**Hand-over after the visit: rear rake for small garden tractors**

The customer sells attachments to owners of garden tractors up to 15 kW. These owners clear stones and brush, level soil and groom gravel drives. They want an unpowered landscape rake for the rear three-point hitch: 1,500 a year, mid-priced, with cost watched closely.

**What it fits**
- Category 0 hitch with 5/8 in (15.9 mm) pins.
- Lower link balls 35 mm wide, their inner faces 500 to 530 mm apart. They ride 250 to 400 mm above the ground in work.
- Top link ball 45 mm wide, its pin 290 to 330 mm above the lower pins.
- Rear tyres 1,000 mm wide overall, ending 150 mm ahead of the lower pins.

**What it must do**
- Rake at least 1,100 mm wide when straight, to cover the wheel marks. Overall width is at most 1,400 mm, for garden gates.
- Hold back stones of 60 mm and let 40 mm gravel through.
- Work straight or angled at least 25 degrees to either side, with a setting between. The driver changes the angle without tools. At every working angle it stays 75 mm clear of the tyres.
- Take 2,000 N of forward draft spread over the rake, or 400 N on any one tine, without a permanent bend.
- Let the owner replace one broken tine with hand tools and leave the others in place.

**Delivery and life**
- It travels in one carton and weighs no more than 40 kg. The owner bolts it together with ordinary spanners.
- It works in wet soil and often stands outdoors all year.

# The design

## What the ground does to the rake

The draft acts at the tine tips, far below the hitch. With the lower pins 335 mm above the tips and the top pin 310 mm above those, the top link pushes back with 2,000 × 335 / 310 = 2,160 N. Three cases size the parts:

- **Draft:** 2,000 N over 17 tines, 118 N each.
- **One stone:** 400 N on an end tine, 610 mm from the centre, which turns the head with 244 N m.
- **Angled head:** one end swings towards a tyre.

## Seventeen tines from the stone size

The gap must lie between 40 and 60 mm. Flat bar 25.4 mm wide at 76.2 mm pitch leaves 50.8 mm. Seventeen tines span 1,245 mm over their edges, on a 1,270 mm beam.

Each tine is a C of 25.4 × 6.35 mm bar that opens as a leaf spring. At 400 N it sees 400 × 254 / 171 mm³ = 595 MPa. The same bar in mild steel would take a set at about 160 N, so it is spring steel at 42 HRC.

## Where the pivot goes

At 30 degrees the beam's front corner reaches 352 mm ahead of the pivot. A pivot 200 mm behind the lower pins would put that corner 152 mm ahead of them, past the back of the tyre. At 311 mm the corner is 41 mm ahead, which leaves 109 mm. That sets the length of the boom.

## Main choices

| Choice | Alternative | Why it loses | Taken |
|---|---|---|---|
| Tine carrier | 50 × 50 × 4 tube | Stiff in twist, but each tine needs a clamp or a second bolt to stop it swivelling | Folded channel; a window in its rear bend holds each tine square, with one bolt |
| Pivot | M16 bolt alone | 2,000 N × 310 mm on 402 mm³ is 1,540 MPa | Sleeve welded through the boom; the bolt only retains the head |
| Boom to frame | Welded T | Makes one bulky piece for the carton | Socket with six M10 bolts |
| Plate | 8 mm throughout | About 43 kg, over the limit | 4, 6 and 8 mm where each is needed |

## The beam is an open section, so twist governs

Seven tines outboard of the saddle twist each half of the beam with 7 × 118 × 0.26 = 215 N m. About 150 mm of developed section remains at a tine's window and bolt hole. Shear is 3T/(bt²): about 120 MPa in 6 mm sheet and 270 MPa in 4 mm. S355 yields in shear at about 205 MPa, so the beam is 6 mm.

## A pivot that carries the draft

The sleeve stands down from the boom through the saddle's deck and the beam, which bear on it about 40 mm apart. If it takes the whole draft moment, it sees 620 N m on 2,269 mm³, or 273 MPa, against 355. Going forward, the deck's rear edge also presses up on the boom and relieves it.

The M16 bolt pulls its washer and nut against the sleeve's end, not against the beam. The sleeve is 1.5 mm longer than the stack, so the head stays free to turn.

The index pin sits 128 mm behind the pivot and holds the end-tine load with 244 / 0.128 = 1.9 kN. Five holes 15 degrees apart give straight, 15 and 30 degrees each way. The pin lifts by a wire loop, after an R-clip is drawn from below the deck, where there is 17 mm for a finger.

With the pin out, nothing but the socket would end the swing, at 50 degrees, and the beam would reach a tyre first. Two stops, 8 mm plates welded on edge to the saddle's deck, meet the boom's sides 100 mm behind the pivot. They end the swing at 35 degrees, 64 mm short of the tyre. An end tine on a stone presses a stop with at most 244 / 0.100 = 2.4 kN. Taken at the stop's top edge, 25 mm up, that is 61 N m on 1,200 mm³, or 51 MPa, against 355.

## Frame and socket

Each leg is one plate: hitch lug, upright, slope and top-link ear. Half the top-link thrust acts 216 mm inboard of the upright and twists it with 234 N m. Taken alone, an 8 mm upright sees 148 MPa and a 6 mm one 263 MPa, which is past shear yield. Gussets stiffen the knees sideways, and a folded web ties the slopes below the ears.

The boom is 50 × 50 × 4 tube. At the pivot holes 2,000 N × 335 mm gives about 175 MPa, counting no help from the sleeve or its welds, against 235.

## Materials and processes at 1,500 a year

Press tools would not pay for the plates at this number, so they are laser cut and folded.

| Piece | Material | Process | What it asks of the shape |
|---|---|---|---|
| Cross tube, boom | S235 | Saw, drill in a jig | Stock section, holes on the centre line |
| Legs, saddle | S355, 8 mm | Laser, two bends | Inside radius 10 mm |
| Gussets | S355, 8 mm | Laser | Corners clear of bend and bead |
| Swing stops | S355, 8 mm | Laser | Plain rectangle, short enough to clear the deck's bends |
| Beam | S355, 6 mm | Laser, three bends | Lip folded first; windows run through the bend |
| Joint plates, apex web | S235, 4 mm | Laser, brake | One joint plate shape used twice |
| Pivot sleeve | S355 tube | Turn | Journals and shoulder in one chucking |
| Tines | Spring steel | Crop, hole, form soft, quench, temper | Hole in the straight shank |
| Lower pins, index pin | C45 | Turn, cross drill | Chamfered or tapered ends |
| Top pin | S235 rod | Cut, bend, drill | Hole well away from the bend |
| Wire handle | C10C | Bend, press shut | Legs splayed, then closed into blind holes |

Welded parts and tines are powder coated, with the sleeve's journals and seats masked. Pins and hardware are zinc plated. Bolts, nuts, washers, linch pins and R-clips are bought.

## Order of assembly

1. Weld the frame, the socket, the sleeve into the boom, the saddle onto the beam, and the two swing stops onto the saddle's deck. Coat each group on its own.
2. Feed each tine through its window and bolt it. The three under the saddle take their bolts from below, with the nuts on top of the beam.
3. Slide the socket over the cross tube, push in the boom and fit the six bolts.
4. Fit the lower pins, holding each by its 22 mm hexagon collar.
5. Grease the sleeve, raise the head onto it, and fit the pivot bolt, washer and nut.
6. Fit the index pin, top pin, R-clips and linch pins.

## Check against the brief

| Target | Verdict |
|---|---|
| Hitch | Met: 15.9 mm pins; 514 mm between collars; top pin 310 mm up; 53 mm between ears; 38 mm free on each lower pin |
| Lower pins 250 to 400 mm up | Met: 335 mm with the tips on the ground |
| 1,100 mm raked, 1,400 mm overall | Met: 1,245 and 1,270 mm |
| Hold 60 mm, pass 40 mm | Met: 50.8 mm gaps |
| 25 degrees each way, a setting between, no tools | Met: 30 and 15 degrees; pin and clip by hand |
| 75 mm to the tyres | Met: 109 mm at 30 degrees, hitch level; 93 mm with the rake tipped back 10 degrees |
| 2,000 N draft | To be tested: the sections worked above stay below yield, but peaks at the sleeve's weld may not at the loosest end play; they must be worked out first, and the play cut or the sleeve enlarged if they pass it |
| 400 N on one tine | Met for the tine, 595 MPa against a yield of about 1,200; the end-tine case on the whole rake is to be tested |
| One tine replaced alone | Met: one bolt each; the three under the saddle are slower to reach |
| 40 kg | Not shown yet: about 37 kg by estimate, but thick plate and the carton could use up the rest; a packed set is to be weighed |
| One carton, ordinary spanners | Comes apart as asked; carton to be laid out |
| Outdoor life | To be tested |
| Mid price | Not costed |

## Weak spots

- Backing with the full 2,000 N loads the sleeve without the deck's help, and local peaks are likely to pass yield. The brief asks only for forward draft, so this stays open: the customer must say whether owners will back it under load. If they will, the sleeve must be larger.
- At 30 degrees the tips reach only about 468 mm to one side of the centre, so 32 mm of one wheel mark is missed. At 15 degrees both are covered. Whether that is enough is still to be asked of the customer.
- Play round the sleeve lets the unloaded head rock by about 6 mm at the end tines.
- The wire handle bends if it is forced right over against the boom, at an estimated 28 N.

## Open points

- Before release, the swing stops must be shown to hold a loose head dragged round by the draft. The sum above counts a steady pull, not the blow of a head that arrives swinging. A stop that gave way would let the head reach a tyre, so the tractor must stand still while the angle is changed.

design.py (build123d, millimetres) builds the pieces and their assembly, and ends with product, the parts list, where each made piece names the folder of its shop programs. Its other words: bodies: what moves as one, the first standing still; joins: how the copies of a body hold; joints: a tree, each at 0 in the pose drawn; after: joints that move first; holds_by: the pair that keeps a setting, or hand, or load; flexible: thin and springy; stops: copies that meet at the end of a range; order: each copy with the way it comes from, and how far; show: about six seconds of the product at work; stands: false if it is held, hung or bolted down; mounted: what a wall, door or bench holds; set: formed after fitting; comes_out: pulls right out; bends: pressed aside as the other moves; digs: goes into the ground; carries: the load of its use; yearly: how many are made in a year; spec: the ratings, loads, sizes and flows of such a product.

FILE: design.py
"""Landscape rake for a Category 0 three-point hitch. x runs rearward from the pivot, y across."""
from math import asin, atan2, cos, degrees, hypot, radians, sin, sqrt, tan

from build123d import *

INCH = 25.4
SHEET, SHEET_R = 4, 4
BEAM_T, BEAM_R = 6, 6
PLATE, PLATE_R = 8, 10
TUBE, TUBE_WALL, TUBE_R = 50, 4, 6  # square tube of cross tube and boom

# Tines
TINES, TINE_PITCH = 17, 3 * INCH
TINE_W, TINE_T = INCH, INCH / 4
TINE_TAIL = 13  # shank ahead of the bolt; the middle one clears the pivot's washer
TINE_SHANK, TINE_R, TINE_ARC, TINE_TIP = 50, 124, 123, 76  # straight behind the bolt, curve, straight tip
TINE_HOLE = 9
TINE_X = 30  # row of tine bolts
TINE_YS = [(i - (TINES - 1) / 2) * TINE_PITCH for i in range(TINES)]
TINE_H = TINE_T / 2 + (TINE_R - TINE_R * cos(radians(TINE_ARC))) + TINE_TIP * sin(radians(TINE_ARC)) - TINE_T / 2 * cos(radians(TINE_ARC))
TIP_X = TINE_SHANK + TINE_R * sin(radians(TINE_ARC)) + TINE_TIP * cos(radians(TINE_ARC))

# Beam
BEAM_L, BEAM_FRONT, BEAM_REAR = 50 * INCH, -40, 74
FRONT_FLANGE, REAR_FLANGE, LIP = 27, 42, 27  # long enough to lie on the brake's die
WINDOW_X, WINDOW_W, WINDOW_DEEP = 57, TINE_W + 1, BEAM_T + TINE_T + 1
BEAM_Z = TINE_H + BEAM_T  # top face

# Saddle, pivot and index
SADDLE_W, SADDLE_H, SADDLE_FRONT, SADDLE_REAR = 256, 42, -28, 156
HEEL = 14  # the sides reach down behind the beam, and rise from this flat to the deck's rear edge
PIVOT_D, PIVOT_L, PIVOT_THREAD = 16, 130, 44  # tightened to 120 N m against the sleeve, with its nut under the beam
SLEEVE_HOLE, SPIGOT_HOLE = 30, 26  # the first in the deck and the boom's floor, the second in the beam
BARREL_HOLE = 34  # in the boom's top; the sleeve's barrel keeps that seam away from the bolt's seat
PIVOT_FIT, PIVOT_PLAY = 0.4, 1.5  # the head's play round the sleeve and along it, before the coats
BARREL_D, SLEEVE_D, SPIGOT_D = BARREL_HOLE - PIVOT_FIT, SLEEVE_HOLE - PIVOT_FIT, SPIGOT_HOLE - PIVOT_FIT
BARREL_L = TUBE - TUBE_WALL  # its shoulder stands on the boom's floor and sets the play
SLEEVE_L = TUBE + PIVOT_PLAY + SADDLE_H + BEAM_T
SLEEVE_BORE, SPIGOT_L = 17, 9  # the spigot is longer than the beam's thickness and the play together
WELD_GROOVE = 3  # depth of the countersink that the bead fills in each wall of the boom, and of the deck's, which clears the bead
INDEX_R, INDEX_STEP, INDEX_HOLES, INDEX_HOLE = 128, 15, 5, 13.5
INDEX_FIRST = -INDEX_STEP * (INDEX_HOLES - 1) / 2
SWING = 35  # with the pin out, until a stop on the deck meets the boom's side
STOP_AT, STOP_L, STOP_H = 100, 30, 25  # where a stop meets the boom, behind the pivot; its length away from the boom; its height
DECK_Z = BEAM_Z + SADDLE_H
TUBE_Z = DECK_Z + PIVOT_PLAY + TUBE / 2

# Boom and its socket; the socket's sizes run from the cross tube's axis
CROSS_X, BOOM_END = -248, 151
BOOM_START = CROSS_X + TUBE / 2 + 0.5  # just short of the cross tube
SOCKET_FRONT, SOCKET_SHOULDER, SOCKET_NOSE = -26, 25, 168
SOCKET_W, NOSE_W = 188, 45
SOCKET_H = TUBE + 1  # inside: it slides over the largest coated tube, and the bolts then draw its plates in
JOINT_D, JOINT_HOLE, JOINT_L = 10, 11, 90  # tightened to 30 N m, which the tubes' walls bear
CROSS_BOLTS = [-65, 0, 65]
BOOM_BOLTS = [45 + 53 * i for i in range(3)]
JOINT_BOLTS = [(0, y) for y in CROSS_BOLTS] + [(x, 0) for x in BOOM_BOLTS]
SLANT = atan2((SOCKET_W - NOSE_W) / 2, SOCKET_NOSE - SOCKET_SHOULDER)
SLANT_L = hypot((SOCKET_W - NOSE_W) / 2, SOCKET_NOSE - SOCKET_SHOULDER)

# A-frame, from the cross tube's axis. Category 0 hitch: 5/8 in pins, about 20 in spread and 12 in mast height
HITCH_D, HITCH_HOLE, MAST_H = 5 / 8 * INCH, 16.5, 310
FRAME_W, EAR_GAP = 502, 53
CROSS_L = FRAME_W + 8
LEG_W, LEG_X, LEG_SLOPE, KNEE_Z = 74, 6, 38, 85
LEG_FRONT, LEG_REAR = LEG_X - LEG_W / 2, LEG_X + LEG_W / 2
LUG_H, LUG_NOSE, LOWER_PIN_X = 74, -92, -63
EAR_TOP, EAR_R, CORNER_R = MAST_H + 21, 24, 8
TUBE_WINDOW = TUBE + 1  # takes the largest stock tube
KNEE_Y, EAR_Y = (FRAME_W - PLATE) / 2, (EAR_GAP + PLATE) / 2  # middle of the plate
NECK_Z = KNEE_Z + (KNEE_Y - EAR_Y) * tan(radians(LEG_SLOPE))
GUSSET_X, GUSSET_FOOT, GUSSET_TOP, GUSSET_CLIP = 4, 180, 205, 8
WEB_X, WEB_TOP, WEB_H = LEG_REAR - 4, 256, 50
WEB_SHELF = 64  # its shelf between the ears

# Pins
COLLAR_AF, COLLAR_T = 22, 6  # a spanner holds the pin against its nut by the collar's flats
LOWER_PIN_L, LINCH_AT, LINCH_HOLE = 50, 41, 5  # from the collar
STUD_D, STUD_PITCH, STUD_L = 16, 2, 36
STUD_PLAIN = 5  # run-out of the thread inside the lug
TOP_PIN_L, TOP_PIN_R, TOP_PIN_BEND, TOP_PIN_GRIP = 89, 24, 80, 32
TOP_PIN_Y = -EAR_GAP / 2 - PLATE - 1  # where the bend begins
TOP_CLIP_AT, CLIP_HOLE = 76, 3.7
INDEX_D, INDEX_COLLAR_D, INDEX_COLLAR_T, INDEX_HEAD_D, INDEX_HEAD_H = 12.7, 23, 5, 15, 23
INDEX_L, INDEX_CLIP_AT, INDEX_POINT = 89, 78, 4  # below the collar, with room for a finger between deck and clip
HANDLE_AT, HANDLE_HOLE = 16, 4.5
HANDLE_DEEP, HANDLE_GAP = 5.5, 4.4  # a blind hole for each end of the handle
HANDLE_WIRE, HANDLE_W, HANDLE_L, HANDLE_R = 4, 45, 45, 6
CHAMFER, DRILL_POINT = 1.5, 0.3
HANDLE_TURN, HANDLE_DROOP, STUD_TURN, LINCH_TURN = 50, 37.5, 23, 35

# Bought parts
TINE_BOLT_D, TINE_BOLT_L, TINE_BOLT_AF, TINE_BOLT_K, FLANGE_D, FLANGE_T = 8, 25, 13, 8.1, 18, 1.2
BOLT_HEADS = {10: (16, 6.4), 16: (24, 10)}  # across flats, height
NUTS = {8: (13, 6.8, 9.2), 10: (16, 8.4, 11.4), 16: (24, 14.8, 19.6)}  # across flats, height, height with insert
WASHERS = {8: (8.4, 16, 1.6), 10: (10.5, 20, 2), 16: (17, 30, 3)}  # bore, outside, thickness
LOCK_ID, LOCK_OD, LOCK_T = 16.2, 27.4, 3.5
LINCH_D, LINCH_L, LINCH_HEAD, LINCH_TALL, RING_D, RING_WIRE = 4.5, 42, 8.5, 8, 45, 2
RING_R, RING_END = (RING_D - RING_WIRE) / 2, (LINCH_HEAD + RING_WIRE) / 2
RING_DROP = RING_R + sqrt(RING_R ** 2 - RING_END ** 2)
RING_LEAN = degrees(asin((LINCH_D + RING_WIRE + 0.1) / 2 / RING_DROP))  # closed, the ring rests on the pin's side
CLIP_WIRE, CLIP_L = 3.2, 60
UP = (Align.CENTER, Align.CENTER, Align.MIN)
DOWN = (Align.CENTER, Align.CENTER, Align.MAX)


def under_slope(y):
    """Height of a leg's underside at y."""
    return KNEE_Z + (KNEE_Y - y) * tan(radians(LEG_SLOPE)) - PLATE / 2 / cos(radians(LEG_SLOPE))


def folded(points, t, r):
    """Section of a sheet of thickness t whose middle runs through the points, bent at inside radius r."""
    with BuildSketch(mode=Mode.PRIVATE) as section:
        with BuildLine():
            FilletPolyline(*points, radius=r + t / 2)
        trace(line_width=t)
    return section.sketch


def make_tine():
    with BuildPart() as tine:
        with BuildLine(Plane.XZ):
            shank = Line((-TINE_TAIL, -TINE_T / 2), (TINE_SHANK, -TINE_T / 2))
            curve = CenterArc((TINE_SHANK, -TINE_T / 2 - TINE_R), TINE_R, 90, -TINE_ARC)
            PolarLine(curve @ 1, TINE_TIP, -TINE_ARC)
        with BuildSketch(Plane.YZ.offset(-TINE_TAIL)):
            Rectangle(TINE_W, TINE_T, align=(Align.CENTER, Align.MAX))
        sweep()
        Hole(TINE_HOLE / 2, TINE_T)
    return tine.part


def make_beam():
    front, rear, top, low = BEAM_FRONT + BEAM_T / 2, BEAM_REAR - BEAM_T / 2, -BEAM_T / 2, BEAM_T / 2 - REAR_FLANGE
    with BuildPart() as beam:
        with BuildSketch(Plane.XZ):
            add(folded([(front, -FRONT_FLANGE), (front, top), (rear, top), (rear, low), (BEAM_REAR - LIP, low)], BEAM_T, BEAM_R))
        extrude(amount=BEAM_L / 2, both=True)
        with Locations([(WINDOW_X, y) for y in TINE_YS]):
            Box(BEAM_REAR - WINDOW_X, WINDOW_W, WINDOW_DEEP, align=(Align.MIN, Align.CENTER, Align.MAX), mode=Mode.SUBTRACT)
        with Locations([(TINE_X, y) for y in TINE_YS]):
            Hole(TINE_HOLE / 2, BEAM_T)
        Hole(SPIGOT_HOLE / 2, BEAM_T)
    return beam.part


def make_saddle():
    side, low = (SADDLE_W - PLATE) / 2, -SADDLE_H - REAR_FLANGE
    with BuildPart() as saddle:
        with BuildSketch(Plane.YZ.offset(SADDLE_FRONT)):
            add(folded([(-side, low), (-side, -PLATE / 2), (side, -PLATE / 2), (side, low)], PLATE, PLATE_R))
        extrude(amount=SADDLE_REAR - SADDLE_FRONT)
        with BuildSketch(Plane.XZ):  # the sides sit on the beam's top and behind its rear flange
            Polygon((SADDLE_FRONT, -SADDLE_H), (SADDLE_FRONT, low), (BEAM_REAR, low), (BEAM_REAR, -SADDLE_H), align=None)
            Polygon((BEAM_REAR + HEEL, low), (SADDLE_REAR, low), (SADDLE_REAR, -PLATE - PLATE_R), align=None)
        extrude(amount=SADDLE_W, both=True, mode=Mode.SUBTRACT)
        CounterSinkHole(SLEEVE_HOLE / 2, SLEEVE_HOLE / 2 + WELD_GROOVE, counter_sink_angle=90)
        with PolarLocations(INDEX_R, INDEX_HOLES, INDEX_FIRST, INDEX_STEP * INDEX_HOLES):
            Hole(INDEX_HOLE / 2)
    return saddle.part


def make_swing_stop():
    """Stands on the deck at z = 0. Its end at x = 0 meets the boom."""
    with BuildPart() as stop:
        Box(STOP_L, PLATE, STOP_H, align=(Align.MIN, Align.CENTER, Align.MIN))
    return stop.part


def tube_section():
    with BuildSketch(mode=Mode.PRIVATE) as section:
        RectangleRounded(TUBE, TUBE, TUBE_R)
        offset(amount=-TUBE_WALL, mode=Mode.SUBTRACT)
    return section.sketch


def make_boom():
    with BuildPart() as boom:
        with BuildSketch(Plane.YZ.offset(BOOM_START)):
            add(tube_section())
        extrude(amount=BOOM_END - BOOM_START)
        with Locations([(CROSS_X + x, 0) for x in BOOM_BOLTS]):
            Hole(JOINT_HOLE / 2)
        for wall, d in (Plane.XY, BARREL_HOLE), (Plane.YX, SLEEVE_HOLE):
            with Locations(wall.offset(TUBE / 2)):
                CounterSinkHole(d / 2, d / 2 + WELD_GROOVE, TUBE_WALL, counter_sink_angle=90)
        with Locations((INDEX_R, 0)):
            Hole(INDEX_HOLE / 2)
    return boom.part


def make_pivot_sleeve():
    """The king pin: welded through both walls of the boom, it stands down through deck and beam, which turn on it."""
    with BuildPart() as sleeve:
        Cylinder(SLEEVE_D / 2, SLEEVE_L - SPIGOT_L, align=DOWN)
        chamfer(sleeve.edges().filter_by(GeomType.CIRCLE).sort_by(Axis.Z)[0], CHAMFER)
        Cylinder(BARREL_D / 2, BARREL_L, align=DOWN)
        Cylinder(SPIGOT_D / 2, SLEEVE_L, align=DOWN)
        Hole(SLEEVE_BORE / 2)
    return sleeve.part


def make_cross_tube():
    with BuildPart() as tube:
        with BuildSketch(Plane.XZ):
            add(tube_section())
        extrude(amount=CROSS_L / 2, both=True)
        with Locations([(0, y) for y in CROSS_BOLTS]):
            Hole(JOINT_HOLE / 2)
    return tube.part


def socket_outline():
    """The flat of a joint plate between its two bends, with the bolt holes."""
    half = [(SOCKET_FRONT, -SOCKET_W / 2), (SOCKET_SHOULDER, -SOCKET_W / 2), (SOCKET_NOSE, -NOSE_W / 2)]
    with BuildSketch(mode=Mode.PRIVATE) as outline:
        Polygon(*half, *[(x, -y) for x, y in reversed(half)], align=None)
        fillet(outline.vertices().group_by(Axis.X)[0], 2)
        with Locations(JOINT_BOLTS):
            Circle(JOINT_HOLE / 2, mode=Mode.SUBTRACT)
    return outline.sketch


def make_joint_plate():
    edge = Plane((SOCKET_SHOULDER, -SOCKET_W / 2, 0), x_dir=(sin(SLANT), -cos(SLANT), 0), z_dir=(-cos(SLANT), -sin(SLANT), 0))
    out = SHEET_R + SHEET / 2
    with BuildPart() as plate:
        with BuildSketch(edge):  # each flange closes half of the socket's side
            add(folded([(-SHEET, SHEET / 2), (out, SHEET / 2), (out, -SOCKET_H / 2)], SHEET, SHEET_R))
        extrude(amount=-SLANT_L)
        mirror(about=Plane.XZ)
        with BuildSketch():
            add(socket_outline())
        extrude(amount=SHEET)
    return plate.part


def leg_outline(top, pin):
    """A leg seen from the side, with the heights of the ear's top and of its hole."""
    with BuildSketch(mode=Mode.PRIVATE) as outline:
        Polygon((LUG_NOSE, -LUG_H / 2), (LEG_REAR, -LUG_H / 2), (LEG_REAR, top), (LEG_FRONT, top), (LEG_FRONT, LUG_H / 2), (LUG_NOSE, LUG_H / 2), align=None)
        fillet([v for v in outline.vertices() if v.X < LUG_NOSE + 1 or v.Y > top - 1], EAR_R)
        fillet([v for v in outline.vertices() if v.X > LEG_FRONT - 1 and v.Y < KNEE_Z], CORNER_R)
        with Locations((0, (TUBE_WINDOW - TUBE) / 2)):  # the tube lies on the window's sill
            RectangleRounded(TUBE_WINDOW, TUBE_WINDOW, TUBE_R, mode=Mode.SUBTRACT)
        with Locations((LOWER_PIN_X, 0), (LEG_X, pin)):
            Circle(HITCH_HOLE / 2, mode=Mode.SUBTRACT)
    return outline.sketch


def make_right_leg():
    with BuildPart() as leg:
        with BuildSketch(Plane.YZ):
            add(folded([(KNEE_Y, -LUG_H), (KNEE_Y, KNEE_Z), (EAR_Y, NECK_Z), (EAR_Y, EAR_TOP + 1)], PLATE, PLATE_R))
        extrude(amount=2 * LEG_W, both=True)
        with BuildSketch(Plane.XZ):
            add(leg_outline(EAR_TOP, MAST_H))
        extrude(amount=-FRAME_W, mode=Mode.INTERSECT)
    return leg.part


def make_left_leg():
    return mirror(make_right_leg(), Plane.XZ)


def make_gusset():
    """Drawn flat: x is the frame's y, y its height."""
    wall, foot = FRAME_W / 2 - PLATE, TUBE / 2
    with BuildPart() as gusset:
        with BuildSketch() as outline:
            Polygon((GUSSET_FOOT, foot), (wall, foot), (wall, under_slope(wall)), (GUSSET_TOP, under_slope(GUSSET_TOP)), align=None)
            fillet(outline.vertices().group_by(Axis.X)[-1].sort_by(Axis.Y)[-1], PLATE_R + 2)  # clears the bend
            chamfer(outline.vertices().group_by(Axis.X)[-1].sort_by(Axis.Y)[0], GUSSET_CLIP)  # clears the bead round the tube
        extrude(amount=PLATE)
    return gusset.part


def web_outline(top):
    """The apex web seen from behind, with its neck carried up to top."""
    low, shoulder = WEB_TOP - WEB_H, WEB_TOP - SHEET - SHEET_R - 2
    wide = [KNEE_Y - (z - under_slope(KNEE_Y)) / tan(radians(LEG_SLOPE)) for z in (low, shoulder)]
    half = [(wide[0], low), (wide[1], shoulder), (EAR_GAP / 2, shoulder), (EAR_GAP / 2, top)]
    with BuildSketch(mode=Mode.PRIVATE) as outline:
        Polygon(*half, *[(-y, z) for y, z in reversed(half)], align=None)
    return outline.sketch


def make_apex_web():
    x, z = -SHEET / 2, WEB_TOP - SHEET / 2
    with BuildPart() as web:
        with BuildSketch(Plane.XZ):
            add(folded([(-WEB_SHELF, z), (x, z), (x, WEB_TOP - WEB_H)], SHEET, SHEET_R))
        extrude(amount=FRAME_W / 2, both=True)
        with BuildSketch(Plane.YZ):
            add(web_outline(WEB_TOP))
        extrude(amount=-WEB_SHELF, mode=Mode.INTERSECT)
    return web.part


def make_lower_pin():
    """Category 0 lower link stud, 5/8 in. The collar bears on the lug at z = 0."""
    with BuildPart() as pin:
        Cylinder(STUD_D / 2, STUD_L, align=DOWN)
        Cylinder(HITCH_D / 2, COLLAR_T + LOWER_PIN_L, align=UP)
        ends = pin.edges().filter_by(GeomType.CIRCLE).sort_by(Axis.Z)
        chamfer([ends[0], ends[-1]], CHAMFER)
        add(hexagon(COLLAR_AF, COLLAR_T))
        with Locations(Plane.YZ.shift_origin((0, 0, COLLAR_T + LINCH_AT))):
            Hole(LINCH_HOLE / 2)
    return pin.part


def make_top_pin():
    """Category 0 top link pin, 5/8 in, along +y from the start of its bend."""
    with BuildPart() as pin:
        with BuildLine(Plane.YZ):
            Line((TOP_PIN_L, 0), (0, 0))
            bend = CenterArc((0, -TOP_PIN_R), TOP_PIN_R, 90, TOP_PIN_BEND)
            PolarLine(bend @ 1, TOP_PIN_GRIP, 180 + TOP_PIN_BEND)
        with BuildSketch(Plane.XZ.offset(-TOP_PIN_L)):
            Circle(HITCH_D / 2)
        sweep()
        chamfer(pin.faces().filter_by(GeomType.PLANE).edges(), CHAMFER)
        with Locations((0, TOP_CLIP_AT)):
            Hole(CLIP_HOLE / 2)
    return pin.part


def make_index_pin():
    """The collar lies on the boom at z = 0."""
    with BuildPart() as pin:
        Cylinder(INDEX_D / 2, INDEX_L - INDEX_POINT, align=DOWN)
        with Locations((0, 0, -INDEX_L)):
            Cone(INDEX_D / 2 - INDEX_POINT / 2, INDEX_D / 2, INDEX_POINT, align=UP)
        Cylinder(INDEX_HEAD_D / 2, INDEX_HEAD_H, align=UP)
        chamfer(pin.edges().filter_by(GeomType.CIRCLE).sort_by(Axis.Z)[-1], CHAMFER)
        Cylinder(INDEX_COLLAR_D / 2, INDEX_COLLAR_T, align=UP)
        with Locations(Plane.YZ.shift_origin((0, 0, -INDEX_CLIP_AT))):
            Hole(CLIP_HOLE / 2)
        with Locations([Plane.YZ.shift_origin((0, 0, HANDLE_AT)).rotated((0, 0, turn)).offset(INDEX_HEAD_D / 2 - HANDLE_DEEP) for turn in (0, 180)]):
            Cylinder(HANDLE_HOLE / 2, HANDLE_DEEP, align=UP, mode=Mode.SUBTRACT)
            Cone(0, HANDLE_HOLE / 2, DRILL_POINT * HANDLE_HOLE, align=DOWN, mode=Mode.SUBTRACT)
    return pin.part


def make_handle():
    """A squared loop whose two ends are pressed shut into the index pin's head."""
    x, end = HANDLE_W / 2, HANDLE_GAP / 2
    with BuildPart() as handle:
        with BuildLine():
            FilletPolyline((end, 0), (x, 0), (x, -HANDLE_L), (-x, -HANDLE_L), (-x, 0), (-end, 0), radius=HANDLE_R)
        with BuildSketch(Plane.YZ.offset(end)):
            Circle(HANDLE_WIRE / 2)
        sweep()
    return handle.part


def hexagon(flats, height):
    with BuildPart(mode=Mode.PRIVATE) as body:
        with BuildSketch():
            RegularPolygon(flats / 2, 6, major_radius=False)
        extrude(amount=height)
        Cone(flats / 2 + height * sqrt(3), flats / 2, height, align=UP, mode=Mode.INTERSECT)
    return body.part


def make_bolt(d, length, flats, head):
    with BuildPart() as bolt:
        Cylinder(d / 2, length, align=DOWN)
        chamfer(bolt.edges().filter_by(GeomType.CIRCLE).sort_by(Axis.Z)[0], 0.6)
        add(hexagon(flats, head))
    return bolt.part


def make_tine_bolt():
    with BuildPart() as bolt:
        add(make_bolt(TINE_BOLT_D, TINE_BOLT_L, TINE_BOLT_AF, TINE_BOLT_K))
        Cylinder(FLANGE_D / 2, FLANGE_T, align=UP)
        with Locations((0, 0, FLANGE_T)):
            Cone(FLANGE_D / 2, TINE_BOLT_AF / 2, FLANGE_T, align=UP)
        with Locations((0, 0, TINE_BOLT_K)):  # indented head
            Hole(TINE_BOLT_D / 2 + 0.5, 0.8)
    return bolt.part


def make_nut(d, insert=True):
    flats, height, overall = NUTS[d]
    with BuildPart() as nut:
        add(hexagon(flats, height))
        if insert:
            with Locations((0, 0, height)):
                Cone(0.47 * flats, 0.4 * flats, overall - height, align=UP)
        Hole(d / 2)
    return nut.part


def make_washer(bore, outside, t):
    with BuildPart() as washer:
        Cylinder(outside / 2, t, align=UP)
        Hole(bore / 2)
    return washer.part


def make_lock_washer():
    with BuildPart() as washer:
        add(make_washer(LOCK_ID, LOCK_OD, LOCK_T))
        with Locations(Location((LOCK_OD / 2, 0, LOCK_T / 2), (30, 0, 0))):
            Box(LOCK_OD / 2, 0.7, 4 * LOCK_T, mode=Mode.SUBTRACT)
    return washer.part


def make_linch_pin():
    with BuildPart() as pin:
        Cylinder(LINCH_HEAD / 2, LINCH_TALL, align=UP)
        Cylinder(LINCH_D / 2, LINCH_L, align=DOWN)
        fillet(pin.edges().filter_by(GeomType.CIRCLE).sort_by(Axis.Z)[-1], LINCH_HEAD / 4)
        chamfer(pin.edges().filter_by(GeomType.CIRCLE).sort_by(Axis.Z)[0], 0.6 * LINCH_D, LINCH_D / 4)
        with Locations(Plane.YZ.shift_origin((0, 0, LINCH_TALL / 2))):
            Hole(RING_WIRE / 2 + 0.15)
    return pin.part

def make_linch_ring():
    with BuildPart() as ring:
        with BuildLine(Plane.XZ) as path:
            Line((0.5, 0), (RING_END, 0))
            ThreePointArc((RING_END, 0), (0, -RING_DROP), (-RING_END, 0))
            Line((-RING_END, 0), (-0.5, 0))
            fillet([v for v in path.vertices() if abs(v.X) > 1], 1.5 * RING_WIRE)
        with BuildSketch(Plane.YZ.offset(0.5)):
            Circle(RING_WIRE / 2)
        sweep(path=path.wires()[0])
    return ring.part

def make_r_clip(pin):
    """As it sits on a pin of that diameter along z, with its straight leg on x and its loop toward -x."""
    grip, loop, bend, y = (pin + CLIP_WIRE) / 2 + 0.05, 2.4 * CLIP_WIRE, 2 * CLIP_WIRE, 3.2 * CLIP_WIRE
    x = sqrt((grip + bend) ** 2 - y ** 2)
    back = -x - sqrt((bend + loop) ** 2 - (y - loop) ** 2)
    f, g, tip = loop / (loop + bend), grip / (grip + bend), CLIP_L + back - loop - CLIP_WIRE / 2
    with BuildPart() as clip:
        with BuildLine():
            wire = Line((tip, 0), (back, 0))
            for point in (back - f * (x + back), loop + f * (y - loop)), (-g * x, g * y), (g * x, g * y), (x + 0.77 * bend, y - 0.64 * bend):
                wire = TangentArc(wire @ 1, point, tangent=wire % 1)
        with BuildSketch(Plane.YZ.offset(tip)):
            Circle(CLIP_WIRE / 2)
        sweep()
    return clip.part


# Places
FLIP = Rot(180, 0, 0)
FRAME = Pos(CROSS_X, 0, TUBE_Z)
TINE_SEATS = [Pos(TINE_X, y, TINE_H) for y in TINE_YS]
TINE_HEADS = [seat * (Pos(0, 0, -TINE_T) * FLIP if abs(y) < SADDLE_W / 2 else Pos(0, 0, BEAM_T))
              for seat, y in zip(TINE_SEATS, TINE_YS)]  # the three bolts under the saddle go in from below
TINE_NUTS = [head * Pos(0, 0, -BEAM_T - TINE_T) * FLIP for head in TINE_HEADS]
JOINT_TOPS = [FRAME * Pos(x, y, SOCKET_H / 2 + SHEET) for x, y in JOINT_BOLTS]
JOINT_BOTTOMS = [FRAME * Pos(x, y, -SOCKET_H / 2 - SHEET) * FLIP for x, y in JOINT_BOLTS]
PIVOT_TOP = Pos(0, 0, TUBE_Z + TUBE / 2)
PIVOT_FOOT = PIVOT_TOP * Pos(0, 0, -SLEEVE_L) * FLIP
SWING_STOPS = [Rot(0, 0, -s * SWING) * Pos(STOP_AT, -s * TUBE / 2, DECK_Z) * Rot(0, 0, -90 * s) for s in (1, -1)]  # flat against the boom at the end of the swing
LOWER_PINS = [FRAME * Pos(LOWER_PIN_X, s * FRAME_W / 2, 0) * Rot(0, STUD_TURN - 90, 0) * Rot(-90 * s, 0, 0) for s in (-1, 1)]
LINCH_PINS = [seat * Pos(HITCH_D / 2, 0, COLLAR_T + LINCH_AT) * Plane.YZ.location * Rot(0, 0, LINCH_TURN) for seat in LOWER_PINS]
TOP_PIN = FRAME * Pos(LEG_X, TOP_PIN_Y, MAST_H)
INDEX_PIN = Pos(INDEX_R, 0, TUBE_Z + TUBE / 2) * Rot(0, 0, HANDLE_TURN)
HANDLE = INDEX_PIN * Pos(0, 0, HANDLE_AT) * Rot(HANDLE_DROOP, 0, 0)

if __name__ == "__main__":
    tine, tine_bolt, tine_washer, tine_nut = make_tine(), make_tine_bolt(), make_washer(*WASHERS[TINE_BOLT_D]), make_nut(TINE_BOLT_D)
    joint_bolt, joint_washer, joint_nut = make_bolt(JOINT_D, JOINT_L, *BOLT_HEADS[JOINT_D]), make_washer(*WASHERS[JOINT_D]), make_nut(JOINT_D)
    gusset, joint_plate, lower_pin, swing_stop = make_gusset(), make_joint_plate(), make_lower_pin(), make_swing_stop()
    lock_washer, stud_nut, linch_pin, linch_ring = make_lock_washer(), make_nut(STUD_D, insert=False), make_linch_pin(), make_linch_ring()
    assembly = Compound(children=[
        FRAME * make_cross_tube(),  # Cross tube-1
        FRAME * make_left_leg(),  # Left leg-1
        FRAME * make_right_leg(),  # Right leg-1
        *[FRAME * Pos(GUSSET_X - s * PLATE / 2, 0, 0) * Rot(90, 90 * s, 0) * gusset for s in (-1, 1)],  # Gusset
        FRAME * Pos(WEB_X, 0, 0) * make_apex_web(),  # Apex web-1
        *[FRAME * Rot(turn, 0, 0) * Pos(0, 0, SOCKET_H / 2) * joint_plate for turn in (0, 180)],  # Joint plate
        Pos(0, 0, TUBE_Z) * make_boom(),  # Boom-1
        PIVOT_TOP * make_pivot_sleeve(),  # Pivot sleeve-1
        *[seat * joint_bolt for seat in JOINT_BOTTOMS],  # Joint bolt
        *[seat * joint_washer for seat in JOINT_TOPS],  # Joint washer
        *[seat * Pos(0, 0, WASHERS[JOINT_D][2]) * joint_nut for seat in JOINT_TOPS],  # Joint nut
        *[seat * lower_pin for seat in LOWER_PINS],  # Lower pin
        *[seat * Pos(0, 0, -PLATE) * FLIP * lock_washer for seat in LOWER_PINS],  # Lock washer
        *[seat * Pos(0, 0, -PLATE - LOCK_T) * FLIP * stud_nut for seat in LOWER_PINS],  # Lower pin nut
        *[seat * linch_pin for seat in LINCH_PINS],  # Linch pin
        *[seat * Pos(0, 0, LINCH_TALL / 2) * Rot(RING_LEAN, 0, 0) * linch_ring for seat in LINCH_PINS],  # Linch ring
        TOP_PIN * make_top_pin(),  # Top pin-1
        TOP_PIN * Pos(0, TOP_CLIP_AT, 0) * Rot(90, 0, -90) * make_r_clip(HITCH_D),  # Top clip-1
        Pos(0, 0, BEAM_Z) * make_beam(),  # Beam-1
        Pos(0, 0, DECK_Z) * make_saddle(),  # Saddle-1
        *[seat * swing_stop for seat in SWING_STOPS],  # Swing stop
        *[seat * tine for seat in TINE_SEATS],  # Tine
        *[seat * tine_bolt for seat in TINE_HEADS],  # Tine bolt
        *[seat * tine_washer for seat in TINE_NUTS],  # Tine washer
        *[seat * Pos(0, 0, WASHERS[TINE_BOLT_D][2]) * tine_nut for seat in TINE_NUTS],  # Tine nut
        PIVOT_TOP * make_bolt(PIVOT_D, PIVOT_L, *BOLT_HEADS[PIVOT_D]),  # Pivot bolt-1
        PIVOT_FOOT * make_washer(*WASHERS[PIVOT_D]),  # Pivot washer-1
        PIVOT_FOOT * Pos(0, 0, WASHERS[PIVOT_D][2]) * make_nut(PIVOT_D),  # Pivot nut-1
        INDEX_PIN * make_index_pin(),  # Index pin-1
        HANDLE * make_handle(),  # Handle-1
        INDEX_PIN * Pos(0, 0, -INDEX_CLIP_AT) * make_r_clip(INDEX_D),  # Index clip-1
    ])


def copies(name, numbers):
    return [f"{name}-{n}" for n in numbers]


def point(place, *at):
    return list((place * Pos(*at)).position)


def way(place, *along):
    return list((place * Pos(*along)).position - place.position)


ALL_TINES, SIX, BOTH = range(1, TINES + 1), range(1, len(JOINT_BOLTS) + 1), (1, 2)
COVERED = [n for n, y in zip(ALL_TINES, TINE_YS) if abs(y) < SADDLE_W / 2]
OPEN = [n for n in ALL_TINES if n not in COVERED]
PULL = 45  # frees a clip from its pin, and the index pin from the saddle
X, Y, Z, BELOW = [1, 0, 0], [0, 1, 0], [0, 0, 1], [0, 0, -1]
STEEL, BLACK, ZINC = "mild steel S235", "gloss black paint", "zinc steel"  # the black is a powder coat
product = {
    "name": "Landscape rake",
    "yearly": 1500,
    "pieces": {
        **{name: {"folder": name.lower().replace(" ", "_"), "material": STEEL, "finish": BLACK}
           for name in ("Cross tube", "Apex web", "Joint plate", "Boom")},
        **{name: {"folder": name.lower().replace(" ", "_"), "material": "structural steel S355", "finish": BLACK}
           for name in ("Left leg", "Right leg", "Gusset", "Beam", "Saddle", "Swing stop")},  # S355MC, the cold-forming grade that takes these tight bends
        "Pivot sleeve": {"folder": "pivot_sleeve", "material": "structural steel S355", "finish": BLACK},  # its journals and both seats are masked; the journals are greased when the head goes on
        "Tine": {"folder": "tine", "material": "spring steel", "finish": BLACK},  # 5160 flat bar, formed annealed and then hardened
        "Lower pin": {"folder": "lower_pin", "material": "steel C45", "finish": ZINC,
                      "threads": [{"male": True, "d": STUD_D, "pitch": STUD_PITCH, "from": [0, 0, -STUD_PLAIN], "to": [0, 0, -STUD_L]}]},
        "Top pin": {"folder": "top_pin", "material": STEEL, "finish": ZINC},
        "Index pin": {"folder": "index_pin", "material": "steel C45", "finish": ZINC},
        "Handle": {"folder": "handle", "material": "cold-heading steel C10C", "finish": ZINC, "set": True},
        "Joint bolt": {"bought": f"ISO4017 M{JOINT_D}x{JOINT_L}", "finish": ZINC},
        "Joint washer": {"bought": f"ISO7089 M{JOINT_D}", "finish": ZINC},
        "Joint nut": {"bought": f"ISO10511 M{JOINT_D}", "finish": ZINC},
        "Pivot bolt": {"bought": f"hexagon bolt ISO 4014 M{PIVOT_D} x {PIVOT_L}, class 8.8, zinc plated", "material": "steel, class 8.8", "finish": ZINC, "grams": 235,
                       "threads": [{"male": True, "d": PIVOT_D, "pitch": 2, "from": [0, 0, PIVOT_THREAD - PIVOT_L], "to": [0, 0, -PIVOT_L]}]},
        "Pivot washer": {"bought": f"ISO7089 M{PIVOT_D}", "finish": ZINC},
        "Pivot nut": {"bought": f"ISO10511 M{PIVOT_D}", "finish": ZINC},
        "Tine bolt": {"bought": "hex flange bolt M8 x 25, class 8.8, zinc plated, DIN 6921", "material": "steel, class 8.8", "finish": ZINC, "grams": 18.7,
                      "threads": [{"male": True, "d": TINE_BOLT_D, "pitch": 1.25, "from": [0, 0, -2.5], "to": [0, 0, -TINE_BOLT_L]}]},
        "Tine washer": {"bought": f"ISO7089 M{TINE_BOLT_D}", "finish": ZINC},
        "Tine nut": {"bought": f"ISO10511 M{TINE_BOLT_D}", "finish": ZINC},
        "Lock washer": {"bought": "spring lock washer M16, DIN 127 B, 16.2 x 27.4 x 3.5", "material": "spring steel", "finish": ZINC, "grams": 9.2},
        "Lower pin nut": {"bought": f"ISO4032 M{STUD_D}", "finish": ZINC},
        "Linch pin": {"bought": "linch pin 4.5 x 42, shaft up to 25, DIN 11023", "material": "mild steel", "finish": ZINC, "grams": 8.2},
        "Linch ring": {"bought": "linch pin 4.5 x 42, shaft up to 25, DIN 11023", "material": "spring steel", "finish": ZINC, "grams": 3.3, "flexible": True},
        **{name: {"bought": "R-clip 3.2 mm, for 12 to 16 mm pin, DIN11024, zinc-plated", "material": "spring steel", "finish": ZINC, "grams": 8.9, "flexible": True}
           for name in ("Top clip", "Index clip")},
    },
    "bodies": {
        "frame": ["Cross tube-1"],
        "head": ["Beam-1", "Saddle-1", *copies("Swing stop", BOTH), *[c for name in ("Tine", "Tine bolt", "Tine washer", "Tine nut") for c in copies(name, ALL_TINES)]],
        **{name.lower(): [f"{name}-1"] for name in ("Index pin", "Handle", "Index clip", "Top pin", "Top clip")},
        **{f"{name.lower()} {n}": [f"{name}-{n}"] for name in ("Linch pin", "Linch ring") for n in BOTH},
    },
    "joins": [  # MIG welds
        *[[leg, other, "weld"] for leg, gusset in (("Left leg-1", "Gusset-1"), ("Right leg-1", "Gusset-2")) for other in ("Cross tube-1", gusset, "Apex web-1")],
        *[[gusset, "Cross tube-1", "weld"] for gusset in copies("Gusset", BOTH)],
        ["Joint plate-1", "Joint plate-2", "weld"],  # the flanges butt, round a gauge block that keeps the socket's height
        ["Pivot sleeve-1", "Boom-1", "weld"],  # pushed home on its shoulder, then a 3 mm groove weld in each wall; only the crowns are dressed off
        ["Saddle-1", "Beam-1", "weld"],  # on a plug that holds the two pivot holes in line
        *[[stop, "Saddle-1", "weld"] for stop in copies("Swing stop", BOTH)],  # a bead along each side, ending short of the boom
    ],
    "joints": [
        {"name": "index clip", "type": "slide", "on": "frame", "moves": "index clip", "at": point(INDEX_PIN, 0, 0, -INDEX_CLIP_AT), "axis": way(INDEX_PIN, -1, 0, 0), "range": [0, CLIP_L], "comes_out": True,
         "holds_by": ["Index clip-1", "Index pin-1"]},
        {"name": "index pin", "type": "slide", "on": "frame", "moves": "index pin", "at": point(INDEX_PIN, 0, 0, 0), "axis": Z, "range": [0, INDEX_L + 4], "comes_out": True,
         "after": {"index clip": PULL}, "holds_by": ["Index clip-1", "Index pin-1"]},
        {"name": "handle", "type": "hinge", "on": "index pin", "moves": "handle", "at": point(HANDLE, 0, 0, 0), "axis": way(HANDLE, -1, 0, 0), "range": [0, 235], "holds_by": "hand"},
        {"name": "angle", "type": "hinge", "on": "frame", "moves": "head", "at": [0, 0, DECK_Z], "axis": Z, "range": [-SWING, SWING],
         "after": {"index clip": PULL, "index pin": PULL}, "holds_by": ["Index pin-1", "Saddle-1"]},
        {"name": "top clip", "type": "slide", "on": "frame", "moves": "top clip", "at": point(TOP_PIN, 0, TOP_CLIP_AT, 0), "axis": Z, "range": [0, CLIP_L], "comes_out": True,
         "holds_by": ["Top clip-1", "Top pin-1"]},
        {"name": "top pin", "type": "slide", "on": "frame", "moves": "top pin", "at": point(TOP_PIN, 0, 0, 0), "axis": [0, -1, 0], "range": [0, FRAME_W / 2 + EAR_GAP], "comes_out": True,
         "after": {"top clip": PULL}, "holds_by": ["Top clip-1", "Top pin-1"]},
        *[{"name": f"linch pin {n}", "type": "slide", "on": "frame", "moves": f"linch pin {n}", "at": point(seat, 0, 0, 0), "axis": way(seat, *Z), "range": [0, LINCH_L + 4],
           "after": {f"linch ring {n}": 120}, "comes_out": True, "holds_by": "hand"}
          for n, seat in zip(BOTH, LINCH_PINS)],  # by hand only while its ring is open; shut, the ring keeps it on the lower pin
        *[{"name": f"linch ring {n}", "type": "hinge", "on": f"linch pin {n}", "moves": f"linch ring {n}", "at": point(seat, 0, 0, LINCH_TALL / 2), "axis": way(seat, *X), "range": [0, 170],
           "holds_by": [f"Linch ring-{n}", f"Linch pin-{n}"]} for n, seat in zip(BOTH, LINCH_PINS)],
    ],
    "stops": [
        *[{"joint": "angle", "at": at, "between": [f"Swing stop-{n}", "Boom-1"]} for n, at in zip(BOTH, (SWING, -SWING))],
        {"joint": "index pin", "at": 0, "between": ["Index pin-1", "Boom-1"]},
        {"joint": "handle", "at": 0, "between": ["Handle-1", "Boom-1"]},
        *[{"joint": f"linch pin {n}", "at": 0, "between": [f"Linch pin-{n}", f"Lower pin-{n}"]} for n in BOTH],
    ],
    "bends": [["Index clip-1", "Index pin-1"], ["Top clip-1", "Top pin-1"]],
    "order": [
        {"put": ["Cross tube-1"]},  # frame, socket, boom and head are each welded and coated on their own, and then bolted together
        {"put": ["Left leg-1"], "from": [0, -1, 0], "travel": 30},
        {"put": ["Right leg-1"], "from": Y, "travel": 30},
        {"put": copies("Gusset", BOTH), "from": X, "travel": 60},
        {"put": ["Apex web-1"], "from": X, "travel": 80},
        {"group": "socket", "steps": [{"put": ["Joint plate-2"]}, {"put": ["Joint plate-1"], "from": Z, "travel": 60}]},
        {"put": ["@socket"], "from": X, "travel": 60},
        {"group": "boom", "steps": [{"put": ["Boom-1"]}, {"put": ["Pivot sleeve-1"], "from": Z, "travel": 110}]},
        {"put": ["@boom"], "from": X, "travel": 160},
        {"put": copies("Joint bolt", SIX), "from": BELOW, "travel": 100},
        {"put": copies("Joint washer", SIX), "from": Z, "travel": 40},
        {"put": copies("Joint nut", SIX), "from": Z, "travel": 40},
        *[{"put": [f"{name}-{n}"], "from": way(seat, 0, 0, side), "travel": 45}
          for n, seat in zip(BOTH, LOWER_PINS) for name, side in (("Lower pin", 1), ("Lock washer", -1), ("Lower pin nut", -1))],
        {"group": "head", "steps": [
            {"put": ["Beam-1"]},
            {"put": ["Saddle-1"], "from": Z, "travel": 60},
            {"put": copies("Swing stop", BOTH), "from": Z, "travel": 40},
            {"put": copies("Tine", ALL_TINES), "from": X, "travel": 90},
            {"put": copies("Tine bolt", COVERED), "from": BELOW, "travel": 40},
            *[{"put": copies(name, COVERED), "path": [[0, 0, 15], [-90, 0, 0]]} for name in ("Tine washer", "Tine nut")],
            {"put": copies("Tine bolt", OPEN), "from": Z, "travel": 40},
            *[{"put": copies(name, OPEN), "from": BELOW, "travel": 40} for name in ("Tine washer", "Tine nut")]]},
        {"put": ["@head"], "from": BELOW, "travel": 60},
        {"put": ["Pivot bolt-1"], "from": Z, "travel": 140},
        {"put": ["Pivot washer-1"], "from": BELOW, "travel": 40},
        {"put": ["Pivot nut-1"], "from": BELOW, "travel": 40},
        {"group": "index", "steps": [{"put": ["Index pin-1"]}, {"put": ["Handle-1"], "from": way(HANDLE, 0, -1, 0), "travel": 20}]},
        {"put": ["@index"], "from": Z, "travel": 100},
        {"put": ["Index clip-1"], "from": way(INDEX_PIN, -1, 0, 0), "travel": 40},
        {"put": ["Top pin-1"], "from": [0, -1, 0], "travel": 100},
        {"put": ["Top clip-1"], "from": Z, "travel": 50},
        *[{"put": [f"Linch pin-{n}", f"Linch ring-{n}"], "from": way(seat, *Z), "travel": 60}
          for n, seat in zip(BOTH, LINCH_PINS)],  # each goes in with its ring swung open, and is then snapped shut
    ],
    "show": [
        {"move": {"index clip": PULL, "handle": 125}, "seconds": 0.7},
        {"move": {"index pin": PULL}, "seconds": 0.5},
        {"move": {"angle": 2 * INDEX_STEP}, "seconds": 1},
        {"move": {"index pin": 0}, "seconds": 0.4},
        {"move": {"index pin": PULL}, "seconds": 0.4},
        {"move": {"angle": -2 * INDEX_STEP}, "seconds": 1.3},
        {"move": {"index pin": 0}, "seconds": 0.3},
        {"move": {"index pin": PULL}, "seconds": 0.3},
        {"move": {"angle": 0}, "seconds": 0.9},
        {"move": {"index pin": 0}, "seconds": 0.4},
        {"move": {"index clip": 0, "handle": 0}, "seconds": 0.6},
    ],
    "stands": False,
    "mounted": ["Lower pin-1", "Lower pin-2", "Top pin-1"],  # in the tractor's three links, which lift the rake and let it float
    "digs": copies("Tine", ALL_TINES),
    "carries": [{"on": copies("Tine", ALL_TINES), "newtons": 2000, "way": X}],  # the draft, shared by the tips
    "spec": {"size": [None, BEAM_L, None], "grams": 36000,
             "loads": [{"on": "Tine-1", "newtons": 400, "way": X, "at": [TINE_X + TIP_X, TINE_YS[0], 3]}]},  # an end tine on a stone
}
